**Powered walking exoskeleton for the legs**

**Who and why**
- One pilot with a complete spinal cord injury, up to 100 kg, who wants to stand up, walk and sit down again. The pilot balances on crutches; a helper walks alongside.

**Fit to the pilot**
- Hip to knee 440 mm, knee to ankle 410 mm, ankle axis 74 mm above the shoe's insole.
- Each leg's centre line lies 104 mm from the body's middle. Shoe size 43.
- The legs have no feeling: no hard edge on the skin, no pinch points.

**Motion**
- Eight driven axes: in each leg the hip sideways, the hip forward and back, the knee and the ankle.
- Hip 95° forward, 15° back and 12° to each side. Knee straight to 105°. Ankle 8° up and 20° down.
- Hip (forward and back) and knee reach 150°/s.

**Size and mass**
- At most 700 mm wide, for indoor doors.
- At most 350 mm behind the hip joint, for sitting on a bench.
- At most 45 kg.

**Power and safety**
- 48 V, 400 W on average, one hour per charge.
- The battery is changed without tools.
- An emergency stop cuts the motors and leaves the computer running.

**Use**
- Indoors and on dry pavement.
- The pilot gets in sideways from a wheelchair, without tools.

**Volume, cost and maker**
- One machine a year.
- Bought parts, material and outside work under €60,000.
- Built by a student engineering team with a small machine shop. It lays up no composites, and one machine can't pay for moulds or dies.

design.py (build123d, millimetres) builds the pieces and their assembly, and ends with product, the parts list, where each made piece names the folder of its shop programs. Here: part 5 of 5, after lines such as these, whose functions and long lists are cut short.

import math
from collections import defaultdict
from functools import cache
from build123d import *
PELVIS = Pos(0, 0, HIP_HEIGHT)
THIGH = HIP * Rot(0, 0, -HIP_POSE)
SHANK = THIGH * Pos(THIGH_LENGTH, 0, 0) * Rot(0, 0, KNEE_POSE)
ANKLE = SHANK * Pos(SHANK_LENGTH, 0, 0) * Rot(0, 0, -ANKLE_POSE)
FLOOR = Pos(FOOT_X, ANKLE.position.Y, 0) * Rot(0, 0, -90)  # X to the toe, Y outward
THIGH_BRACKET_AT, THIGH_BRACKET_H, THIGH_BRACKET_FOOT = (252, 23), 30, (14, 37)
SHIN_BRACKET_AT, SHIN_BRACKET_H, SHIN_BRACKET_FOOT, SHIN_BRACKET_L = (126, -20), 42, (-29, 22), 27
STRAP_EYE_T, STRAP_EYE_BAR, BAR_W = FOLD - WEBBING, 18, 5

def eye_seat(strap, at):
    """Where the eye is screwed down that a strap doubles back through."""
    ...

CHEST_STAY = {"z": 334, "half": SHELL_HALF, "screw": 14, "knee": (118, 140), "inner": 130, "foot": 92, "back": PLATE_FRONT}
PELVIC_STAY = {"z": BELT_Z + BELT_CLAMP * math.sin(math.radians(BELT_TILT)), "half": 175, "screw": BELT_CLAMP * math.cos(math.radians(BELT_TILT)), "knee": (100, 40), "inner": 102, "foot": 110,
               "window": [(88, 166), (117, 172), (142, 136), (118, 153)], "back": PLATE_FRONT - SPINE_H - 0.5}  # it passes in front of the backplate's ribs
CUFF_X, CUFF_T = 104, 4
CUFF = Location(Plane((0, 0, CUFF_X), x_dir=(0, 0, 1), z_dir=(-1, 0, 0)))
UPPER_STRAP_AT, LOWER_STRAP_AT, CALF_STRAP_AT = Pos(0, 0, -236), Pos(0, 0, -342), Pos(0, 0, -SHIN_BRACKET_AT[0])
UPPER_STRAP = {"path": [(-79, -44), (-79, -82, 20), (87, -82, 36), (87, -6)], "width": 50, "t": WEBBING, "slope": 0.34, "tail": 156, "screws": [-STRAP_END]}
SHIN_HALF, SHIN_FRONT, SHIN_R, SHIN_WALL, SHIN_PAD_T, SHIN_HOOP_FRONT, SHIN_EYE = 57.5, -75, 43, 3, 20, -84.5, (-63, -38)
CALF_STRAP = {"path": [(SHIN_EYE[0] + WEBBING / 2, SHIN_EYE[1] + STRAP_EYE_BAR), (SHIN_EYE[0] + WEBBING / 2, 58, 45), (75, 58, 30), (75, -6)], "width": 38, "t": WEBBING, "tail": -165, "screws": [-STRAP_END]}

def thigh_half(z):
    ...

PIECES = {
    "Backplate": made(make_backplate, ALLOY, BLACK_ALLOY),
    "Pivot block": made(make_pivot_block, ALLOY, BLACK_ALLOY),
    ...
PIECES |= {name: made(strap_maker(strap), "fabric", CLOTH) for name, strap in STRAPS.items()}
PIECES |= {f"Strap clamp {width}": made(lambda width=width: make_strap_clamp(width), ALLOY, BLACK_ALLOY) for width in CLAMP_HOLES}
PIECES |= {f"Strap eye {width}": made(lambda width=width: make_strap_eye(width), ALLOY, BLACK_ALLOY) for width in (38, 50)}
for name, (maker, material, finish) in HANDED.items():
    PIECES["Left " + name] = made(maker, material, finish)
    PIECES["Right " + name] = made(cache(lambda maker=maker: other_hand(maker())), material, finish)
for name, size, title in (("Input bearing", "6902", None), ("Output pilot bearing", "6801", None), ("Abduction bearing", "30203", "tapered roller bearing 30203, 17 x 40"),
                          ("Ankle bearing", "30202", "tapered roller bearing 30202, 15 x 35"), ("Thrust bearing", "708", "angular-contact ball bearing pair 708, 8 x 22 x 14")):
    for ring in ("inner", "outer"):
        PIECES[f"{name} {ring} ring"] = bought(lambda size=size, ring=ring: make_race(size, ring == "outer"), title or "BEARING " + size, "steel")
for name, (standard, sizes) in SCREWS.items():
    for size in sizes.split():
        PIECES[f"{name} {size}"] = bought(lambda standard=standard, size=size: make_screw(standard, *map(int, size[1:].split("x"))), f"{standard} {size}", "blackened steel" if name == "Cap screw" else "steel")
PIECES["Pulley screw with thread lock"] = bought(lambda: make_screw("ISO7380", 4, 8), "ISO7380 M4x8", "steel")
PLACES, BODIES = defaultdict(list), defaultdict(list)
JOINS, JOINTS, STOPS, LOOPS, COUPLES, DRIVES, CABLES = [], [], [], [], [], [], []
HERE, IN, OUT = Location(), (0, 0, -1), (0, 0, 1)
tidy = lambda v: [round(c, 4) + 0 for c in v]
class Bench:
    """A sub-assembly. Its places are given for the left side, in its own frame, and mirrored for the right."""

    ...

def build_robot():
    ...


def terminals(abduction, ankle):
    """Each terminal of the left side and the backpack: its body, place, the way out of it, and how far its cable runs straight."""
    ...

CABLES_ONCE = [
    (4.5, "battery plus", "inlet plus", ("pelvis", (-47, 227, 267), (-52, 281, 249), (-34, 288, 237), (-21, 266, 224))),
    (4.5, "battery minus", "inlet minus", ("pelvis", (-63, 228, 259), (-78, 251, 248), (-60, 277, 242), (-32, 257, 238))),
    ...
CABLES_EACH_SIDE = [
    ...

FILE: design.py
    (3, "leg drive sensor bus 2", "shank node bus", ("thigh", (296, -1, 262), (300, 23, 261), (289, 48, 265), (289, 60, 255), (303, 63, 245), (322, 58, 243), (342, 58, 243), (376, 61, 250), (410, 52, 256), (440, 46, 256), (475, 33, 255)),
     ("shank", (49, -3, 257), (51, -34, 257), (46, -47, 242), (55, -36, 226), (69, -4, 228), (92, 5, 227), (150, -2, 224), (198, -5, 224), (211, -5, 217))),
    (2.5, "leg drive input 2", "ankle motor encoder", ("thigh", (299, 9, 266), (295, 32, 273), (282, 50, 265), (284, 58, 250), (298, 60, 240), (322, 58, 238), (343, 57, 237), (378, 64, 246), (410, 53, 260), (440, 44, 261), (476, 33, 261)),
     ("shank", (54, -3, 257), (50, -33, 254), (48, -39, 243), (51, -32, 232), (63, -3, 234), (87, 14, 236), (126, 35, 234), (150, 45, 225), (159, 47, 213))),
    (2.5, "shank node input 2", "ankle encoder", ("shank", (249, -20, 218), (280, -25, 224), (380, -34, 227), (404, -26, 231))),
    (3.5, "shank node sole", "pressure sole", ("shank", (271, -1, 221), (302, 21, 223), (335, 33, 205), (379, 33, 184)), ("foot", (34, 28, 183), (48, 12, 181), (69, -7, 169))),
    (7, "pack feed", "pack drive supply", ("pelvis", (34, 246, 147), (41, 251, 125), (44, 244, 113))),
    (4, "computer bus", "pack drive bus in", ("pelvis", (23, 236, 100), (33, 239, 95), (43, 233, 90))),
    (5, "pack drive output 1", "abduction motor", ("pelvis", (99, 234, 112), (111, 233, 164), (118, 211, 215), (140, 216, 245)), ("abduction tube", (158, 228, 240))),
    (2.5, "pack drive input 1", "abduction motor encoder", ("pelvis", (98, 227, 91), (117, 246, 149), (150, 258, 186), (177, 261, 216)), ("abduction tube", (185, 248, 230), (186, 236, 228))),
    (2.5, "pack drive joint input", "abduction encoder", ("pelvis", (49, 230, 61), (76, 263, 16), (92, 281, -19), (87, 285, -28))),
]
LINK_AXES = {"pelvis": PELVIS, "hip beam": PELVIS, "hip arm": PELVIS, "abduction tube": PELVIS, "thigh": THIGH, "shank": SHANK, "ankle tube": SHANK, "foot": ANKLE}


def lay_cables(side, abduction, ankle):
    ends, world = terminals(abduction, ankle), side.on(HERE)

    def lead(name):
        body, frame, spot, way, straight = ends[name]
        return [(body, (frame * Pos(Vector(spot) + Vector(way) * run)).position, Vector(side.on(frame).way(way))) for run in sorted({0, straight})]

    for d, first, last, *runs in CABLES_EACH_SIDE + CABLES_ONCE * (side.hand == "left"):
        start, finish = lead(first), [(body, at, -way) for body, at, way in lead(last)[::-1]]
        links = [link for link, *spots in runs for _ in spots]
        p = [start[-1][1], *[(LINK_AXES[link] * Pos(*spot)).position for link, *spots in runs for spot in spots], finish[0][1]]
        ways = [Vector(world.way(((b - a) / (b - a).length ** 2 + (c - b) / (c - b).length ** 2).normalized())) for a, b, c in zip(p, p[1:], p[2:])]
        CABLES.append({"d": d, "finish": "black rubber", "through": [[side.name(link), world.point(*at), tidy(way.normalized())] for link, at, way in [*start, *zip(links, p[1:], ways), *finish]]})


def copies(piece):
    shape = PIECES[piece]["make"]()
    return [place * shape for place in PLACES[piece]]


def stride(swing, stance, phase):
    angles = [((4, 42, 58, 2), (-3, -4, -4, -2)), ((0, 19, -4, -20), (0, -17, -3, 4)), ((0, 0, 0, 0), (0, 0, 0, 0))][phase]
    return {f"{hand} {joint}": angle for hand, some in zip((swing, stance), angles) for joint, angle in zip(("abduction", "hip", "knee", "ankle"), some)}


if __name__ == "__main__":
    order = build_robot()
    assembly = Compound(children=[
        *copies("Backplate"),  # Backplate
        *copies("Pivot block"),  # Pivot block
        *copies("Pivot bridge"),  # Pivot bridge
        *copies("Abduction axle"),  # Abduction axle
        *copies("Axle spacer"),  # Axle spacer
        *copies("Anchor clevis"),  # Anchor clevis
        *copies("Magnet holder"),  # Magnet holder
        *copies("Chest stay"),  # Chest stay
        *copies("Pelvic stay"),  # Pelvic stay
        *copies("Thigh bone"),  # Thigh bone
        *copies("Bearing housing"),  # Bearing housing
        *copies("Flexspline housing"),  # Flexspline housing
        *copies("Output"),  # Output
        *copies("Input shaft"),  # Input shaft
        *copies("Tensioner"),  # Tensioner
        *copies("Motor encoder bridge"),  # Motor encoder bridge
        *copies("Motor magnet holder"),  # Motor magnet holder
        *copies("Stop guard"),  # Stop guard
        *copies("Knee stop guard"),  # Knee stop guard
        *copies("Actuator cap"),  # Actuator cap
        *copies("Actuator housing"),  # Actuator housing
        *copies("Actuator tube"),  # Actuator tube
        *copies("Push rod"),  # Push rod
        *copies("Pivot encoder bracket"),  # Pivot encoder bracket
        *copies("Ankle lever"),  # Ankle lever
        *copies("Ankle axle"),  # Ankle axle
        *copies("Cone spacer"),  # Cone spacer
        *copies("Eye spacer"),  # Eye spacer
        *copies("Strap anchor"),  # Strap anchor
        *copies("Tread"),  # Tread
        *copies("Thigh cuff bracket"),  # Thigh cuff bracket
        *copies("Shin cuff bracket"),  # Shin cuff bracket
        *copies("Shin cuff hoop"),  # Shin cuff hoop
        *copies("Shin pad"),  # Shin pad
        *copies("Bracket pad"),  # Bracket pad
        *copies("Shin cuff rod"),  # Shin cuff rod
        *copies("Cable clamp"),  # Cable clamp
        *copies("Cable clip"),  # Cable clip
        *copies("Pulley guard"),  # Pulley guard
        *copies("Battery hatch"),  # Battery hatch
        *copies("Instep panel"),  # Instep panel
        *copies("Harness patch"),  # Harness patch
        *copies("Hip cap"),  # Hip cap
        *copies("Backpack hood"),  # Backpack hood
        *copies("Backpack lid"),  # Backpack lid
        *copies("Battery tray"),  # Battery tray
        *copies("Torso shell"),  # Torso shell
        *copies("Pelvic shell"),  # Pelvic shell
        *copies("Chest harness"),  # Chest harness
        *copies("Sensor node board"),  # Sensor node board
        *copies("Distribution board"),  # Distribution board
        *copies("Flexspline"),  # Flexspline
        *copies("Circular spline"),  # Circular spline
        *copies("Wave generator"),  # Wave generator
        *copies("Motor stator"),  # Motor stator
        *copies("Motor rotor"),  # Motor rotor
        *copies("Input pulley"),  # Input pulley
        *copies("Motor pulley"),  # Motor pulley
        *copies("Toothed belt"),  # Toothed belt
        *copies("Idler bearing"),  # Idler bearing
        *copies("Parallel key"),  # Parallel key
        *copies("Guide key"),  # Guide key
        *copies("Pulley washer"),  # Pulley washer
        *copies("Flexspline seal"),  # Flexspline seal
        *copies("Output seal"),  # Output seal
        *copies("Encoder ring"),  # Encoder ring
        *copies("Joint encoder"),  # Joint encoder
        *copies("Motor encoder"),  # Motor encoder
        *copies("Pivot encoder"),  # Pivot encoder
        *copies("Encoder magnet"),  # Encoder magnet
        *copies("Actuator stator"),  # Actuator stator
        *copies("Actuator rotor"),  # Actuator rotor
        *copies("Ball screw"),  # Ball screw
        *copies("Ball nut"),  # Ball nut
        *copies("Motor lead grommet"),  # Motor lead grommet
        *copies("Encoder lead grommet"),  # Encoder lead grommet
        *copies("Drum grommet"),  # Drum grommet
        *copies("Rod bush"),  # Rod bush
        *copies("Rod end"),  # Rod end
        *copies("Rod end ball"),  # Rod end ball
        *copies("Rod end nut"),  # Rod end nut
        *copies("Rotor nut"),  # Rotor nut
        *copies("Eye nut"),  # Eye nut
        *copies("Axle nut"),  # Axle nut
        *copies("Axle washer"),  # Axle washer
        *copies("Shoulder screw 8x25"),  # Shoulder screw 8x25
        *copies("Shoulder screw 8x40"),  # Shoulder screw 8x40
        *copies("Thumb screw"),  # Thumb screw
        *copies("Nilos ring 30202"),  # Nilos ring 30202
        *copies("Nilos ring 30203"),  # Nilos ring 30203
        *copies("Axle seal"),  # Axle seal
        *copies("Slot sleeve"),  # Slot sleeve
        *copies("Bone dowel"),  # Bone dowel
        *copies("Drum dowel"),  # Drum dowel
        *copies("Ankle stop pin"),  # Ankle stop pin
        *copies("Abduction stop pin"),  # Abduction stop pin
        *copies("Hinge pin"),  # Hinge pin
        *copies("Hinge bush"),  # Hinge bush
        *copies("Lock pin"),  # Lock pin
        *copies("Shin cuff bolt"),  # Shin cuff bolt
        *copies("Sole nut"),  # Sole nut
        *copies("Insert"),  # Insert
        *copies("Standoff"),  # Standoff
        *copies("Shoe sole"),  # Shoe sole
        *copies("Shoe midsole"),  # Shoe midsole
        *copies("Left shoe upper"),  # Left shoe upper
        *copies("Right shoe upper"),  # Right shoe upper
        *copies("Shoe lace"),  # Shoe lace
        *copies("Pressure sole"),  # Pressure sole
        *copies("Belt buckle"),  # Belt buckle
        *copies("Chest buckle"),  # Chest buckle
        *copies("Harness buckle"),  # Harness buckle
        *copies("Strap keeper"),  # Strap keeper
        *copies("Thigh hook and loop"),  # Thigh hook and loop
        *copies("Calf hook and loop"),  # Calf hook and loop
        *copies("Instep hook and loop"),  # Instep hook and loop
        *copies("Motor drive"),  # Motor drive
        *copies("Computer"),  # Computer
        *copies("Inertial sensor"),  # Inertial sensor
        *copies("Battery"),  # Battery
        *copies("Battery plug"),  # Battery plug
        *copies("Brake resistor"),  # Brake resistor
        *copies("Thermostat"),  # Thermostat
        *copies("Power switch"),  # Power switch
        *copies("Emergency stop button"),  # Emergency stop button
        *copies("Belt tab"),  # Belt tab
        *copies("Waist belt"),  # Waist belt
        *copies("Chest tab"),  # Chest tab
        *copies("Chest strap"),  # Chest strap
        *copies("Harness tab"),  # Harness tab
        *copies("Shoulder strap"),  # Shoulder strap
        *copies("Flank strap"),  # Flank strap
        *copies("Belt tab webbing"),  # Belt tab webbing
        *copies("Belt webbing"),  # Belt webbing
        *copies("Harness sleeve"),  # Harness sleeve
        *copies("Harness loop"),  # Harness loop
        *copies("Lower thigh strap"),  # Lower thigh strap
        *copies("Calf strap"),  # Calf strap
        *copies("Instep strap"),  # Instep strap
        *copies("Strap clamp 25"),  # Strap clamp 25
        *copies("Strap clamp 38"),  # Strap clamp 38
        *copies("Strap clamp 50"),  # Strap clamp 50
        *copies("Strap clamp 80"),  # Strap clamp 80
        *copies("Strap eye 38"),  # Strap eye 38
        *copies("Strap eye 50"),  # Strap eye 50
        *copies("Left hip beam"),  # Left hip beam
        *copies("Right hip beam"),  # Right hip beam
        *copies("Left hip arm"),  # Left hip arm
        *copies("Right hip arm"),  # Right hip arm
        *copies("Left shank bone"),  # Left shank bone
        *copies("Right shank bone"),  # Right shank bone
        *copies("Left ankle bracket"),  # Left ankle bracket
        *copies("Right ankle bracket"),  # Right ankle bracket
        *copies("Left footplate"),  # Left footplate
        *copies("Right footplate"),  # Right footplate
        *copies("Left upper outer cover"),  # Left upper outer cover
        *copies("Right upper outer cover"),  # Right upper outer cover
        *copies("Left upper inner cover"),  # Left upper inner cover
        *copies("Right upper inner cover"),  # Right upper inner cover
        *copies("Left lower outer cover"),  # Left lower outer cover
        *copies("Right lower outer cover"),  # Right lower outer cover
        *copies("Left lower inner cover"),  # Left lower inner cover
        *copies("Right lower inner cover"),  # Right lower inner cover
        *copies("Left shank outer cover"),  # Left shank outer cover
        *copies("Right shank outer cover"),  # Right shank outer cover
        *copies("Left shank inner cover"),  # Left shank inner cover
        *copies("Right shank inner cover"),  # Right shank inner cover
        *copies("Left actuator pod"),  # Left actuator pod
        *copies("Right actuator pod"),  # Right actuator pod
        *copies("Left thigh cuff"),  # Left thigh cuff
        *copies("Right thigh cuff"),  # Right thigh cuff
        *copies("Left shin cuff"),  # Left shin cuff
        *copies("Right shin cuff"),  # Right shin cuff
        *copies("Left upper thigh strap"),  # Left upper thigh strap
        *copies("Right upper thigh strap"),  # Right upper thigh strap
        *copies("Input bearing inner ring"),  # Input bearing inner ring
        *copies("Input bearing outer ring"),  # Input bearing outer ring
        *copies("Output pilot bearing inner ring"),  # Output pilot bearing inner ring
        *copies("Output pilot bearing outer ring"),  # Output pilot bearing outer ring
        *copies("Abduction bearing inner ring"),  # Abduction bearing inner ring
        *copies("Abduction bearing outer ring"),  # Abduction bearing outer ring
        *copies("Ankle bearing inner ring"),  # Ankle bearing inner ring
        *copies("Ankle bearing outer ring"),  # Ankle bearing outer ring
        *copies("Thrust bearing inner ring"),  # Thrust bearing inner ring
        *copies("Thrust bearing outer ring"),  # Thrust bearing outer ring
        *copies("Cap screw M3x10"),  # Cap screw M3x10
        *copies("Cap screw M3x16"),  # Cap screw M3x16
        *copies("Cap screw M3x25"),  # Cap screw M3x25
        *copies("Cap screw M4x12"),  # Cap screw M4x12
        *copies("Cap screw M4x20"),  # Cap screw M4x20
        *copies("Cap screw M4x25"),  # Cap screw M4x25
        *copies("Cap screw M4x40"),  # Cap screw M4x40
        *copies("Cap screw M4x45"),  # Cap screw M4x45
        *copies("Cap screw M4x70"),  # Cap screw M4x70
        *copies("Cap screw M5x16"),  # Cap screw M5x16
        *copies("Cap screw M5x25"),  # Cap screw M5x25
        *copies("Cap screw M5x55"),  # Cap screw M5x55
        *copies("Cap screw M6x16"),  # Cap screw M6x16
        *copies("Cap screw M6x25"),  # Cap screw M6x25
        *copies("Cap screw M8x80"),  # Cap screw M8x80
        *copies("Button screw M3x6"),  # Button screw M3x6
        *copies("Button screw M3x20"),  # Button screw M3x20
        *copies("Button screw M4x10"),  # Button screw M4x10
        *copies("Button screw M4x12"),  # Button screw M4x12
        *copies("Button screw M4x16"),  # Button screw M4x16
        *copies("Button screw M4x20"),  # Button screw M4x20
        *copies("Button screw M5x30"),  # Button screw M5x30
        *copies("Countersunk screw M4x12"),  # Countersunk screw M4x12
        *copies("Countersunk screw M5x16"),  # Countersunk screw M5x16
        *copies("Countersunk screw M6x16"),  # Countersunk screw M6x16
        *copies("Pulley screw with thread lock"),  # Pulley screw with thread lock
    ])

    product = {
        "name": "Project MARCH powered walking exoskeleton",
        "yearly": 1,
        "pieces": {name: {**{k: v for k, v in piece.items() if k != "make"}, **({"folder": name.lower().replace(" ", "_")} if "folder" in piece else {})} for name, piece in PIECES.items()},
        "bodies": dict(BODIES),
        "joins": JOINS,
        "joints": JOINTS,
        "stops": STOPS,
        "loops": LOOPS,
        "couples": COUPLES,
        "drives": DRIVES,
        # The pilot's own leg is what a leg carries: of 100 kg, 10 at the thigh, 4.6 at the shank and 1.5 at the foot.
        "tools": [{"on": on, "at": Bench(hand, frame, "").point(*at), "payload_kg": kg} for k, hand in enumerate(("left", "right"), 1) for on, frame, at, kg in
                  ((f"{hand.title()} thigh cuff-1", THIGH, (190, 0, CUFF_X), 10), (f"{hand.title()} shin cuff-1", SHANK, (178, 0, CUFF_X), 4.6), (f"Shoe midsole-{k}", FLOOR, (60, 0, 70), 1.5))],
        "balances": True,  # the pilot does, on two crutches
        # Rails: 48 V (54.6 V full), 40 A peak, from the battery and its 40 A fuse through the anti-spark XT90 in the tray's floor and an XT60 to the distribution board. The battery is
        # drawn out through the hood's hatch to be charged or changed, which also isolates the robot. Behind the board's two banks of switches lie four feeds, each with a 25 A fuse, an XT60
        # and a 2.5 mm2 pair: one to each backpack drive, and one down each leg to its drive. 12 V, 1.3 A from the board's converter to the computer; 5 V, 1 A from each drive.
        # Braking: the battery takes the energy back; above 56.5 V the board's chopper burns it in the brake resistor, 680 W for the half second that sitting down gives. The drives bear 80 V.
        # The resistor has a 15 A fuse and a second switch, which the controller opens after one second of current, and the thermostat on the resistor at 80 C.
        # Backpack drive: hip motor and abduction motor, their motor encoders, and the abduction encoder. Leg drive: knee motor and ankle motor, their motor encoders, and 5 V and CAN
        # for both sensor nodes. Thigh node: the joint encoders of hip and knee. Shank node: the ankle encoder, and the pressure sole on its analogue port. Both nodes are the same board.
        # Motor leads, with the thermistor's pair: 3 x 1.5 mm2 at hip and knee (8 A rated, 22 A peak), 3 x 0.75 mm2 on the ball screws (5 A rated, 12 A peak).
        # Computer: the inertial sensor, and EtherCAT to each backpack drive, which passes it on to its leg's drive by a cable of its own. The pilot commands it by radio from a crutch.
        # The power switch starts the 12 V converter; without it all four feeds are off. Each of the stop button's two contacts carries the gate current of one bank: it cuts the drives,
        # and the computer stays on. No joint has a brake, helpers walk beside the pilot.
        "cables": CABLES,
        "order": order,
        "carries": [{"on": ["Shoe midsole-1", "Shoe midsole-2"], "newtons": 1000}],
        "show": [*[{"move": stride(*legs, phase), "seconds": 0.8} for legs in (("right", "left"), ("left", "right")) for phase in (0, 1)], {"move": stride("left", "right", 2), "seconds": 0.7},
                 {"move": {"right abduction": 10, "right hip": 72, "right knee": 82, "right ankle": -14}, "seconds": 1.2}, {"move": stride("left", "right", 2), "seconds": 1}],

        # Loads: the knee's rated 87 N m at the shin cuff, 126 below it, and at the thigh cuff, 188 above it, and the other way half of each on a strap's eye; the hip's on the two ends
        # of the chest strap, 334 above it; the abduction's 75 N m on a chest wing and on a thigh cuff's inner wing; the pilot's shift of weight on a pelvic wing.
        "spec": {"grams": 35400, "volts": 48, "watts": 400, "run_hours": 1,
                 "loads": [{"on": "Left shin cuff-1", "newtons": 690, "way": [0, -1, 0], "at": Bench("left", SHANK, "").point(SHIN_BRACKET_AT[0], SHIN_FRONT + SHIN_WALL, CUFF_X)},
                           {"on": "Strap eye 38-1", "newtons": 345, "way": [0, 1, 0], "at": Bench("left", SHANK * CUFF * eye_seat(CALF_STRAP, CALF_STRAP_AT), "").point(STRAP_EYE_BAR, 0, STRAP_EYE_T / 2)},
                           {"on": "Left thigh cuff-1", "newtons": 465, "way": [0, 1, 0], "at": Bench("left", THIGH, "").point(THIGH_BRACKET_AT[0], 69.5, CUFF_X)},
                           {"on": "Strap eye 50-2", "newtons": 232, "way": [0, -1, 0], "at": Bench("left", THIGH * CUFF * eye_seat(UPPER_STRAP, UPPER_STRAP_AT), "").point(STRAP_EYE_BAR, 0, STRAP_EYE_T / 2)},
                           {"on": "Left thigh cuff-1", "newtons": 270, "way": [-1, 0, 0], "at": Bench("left", THIGH, "").point(280, 0, CUFF_X + CUFF_T - thigh_half(-280))},
                           {"on": "Chest stay-1", "newtons": 260, "way": [0, -1, 0], "at": Bench("left", PELVIS, "").point(CHEST_STAY["half"], CHEST_STAY["screw"], CHEST_STAY["z"])},
                           {"on": "Chest stay-1", "newtons": 225, "way": [1, 0, 0], "at": Bench("left", PELVIS, "").point(CHEST_STAY["half"], CHEST_STAY["screw"] + 30, CHEST_STAY["z"])},
                           {"on": "Pelvic stay-1", "newtons": 200, "way": [1, 0, 0], "at": Bench("left", PELVIS, "").point(PELVIC_STAY["half"], PELVIC_STAY["screw"], PELVIC_STAY["z"])}]},
    }
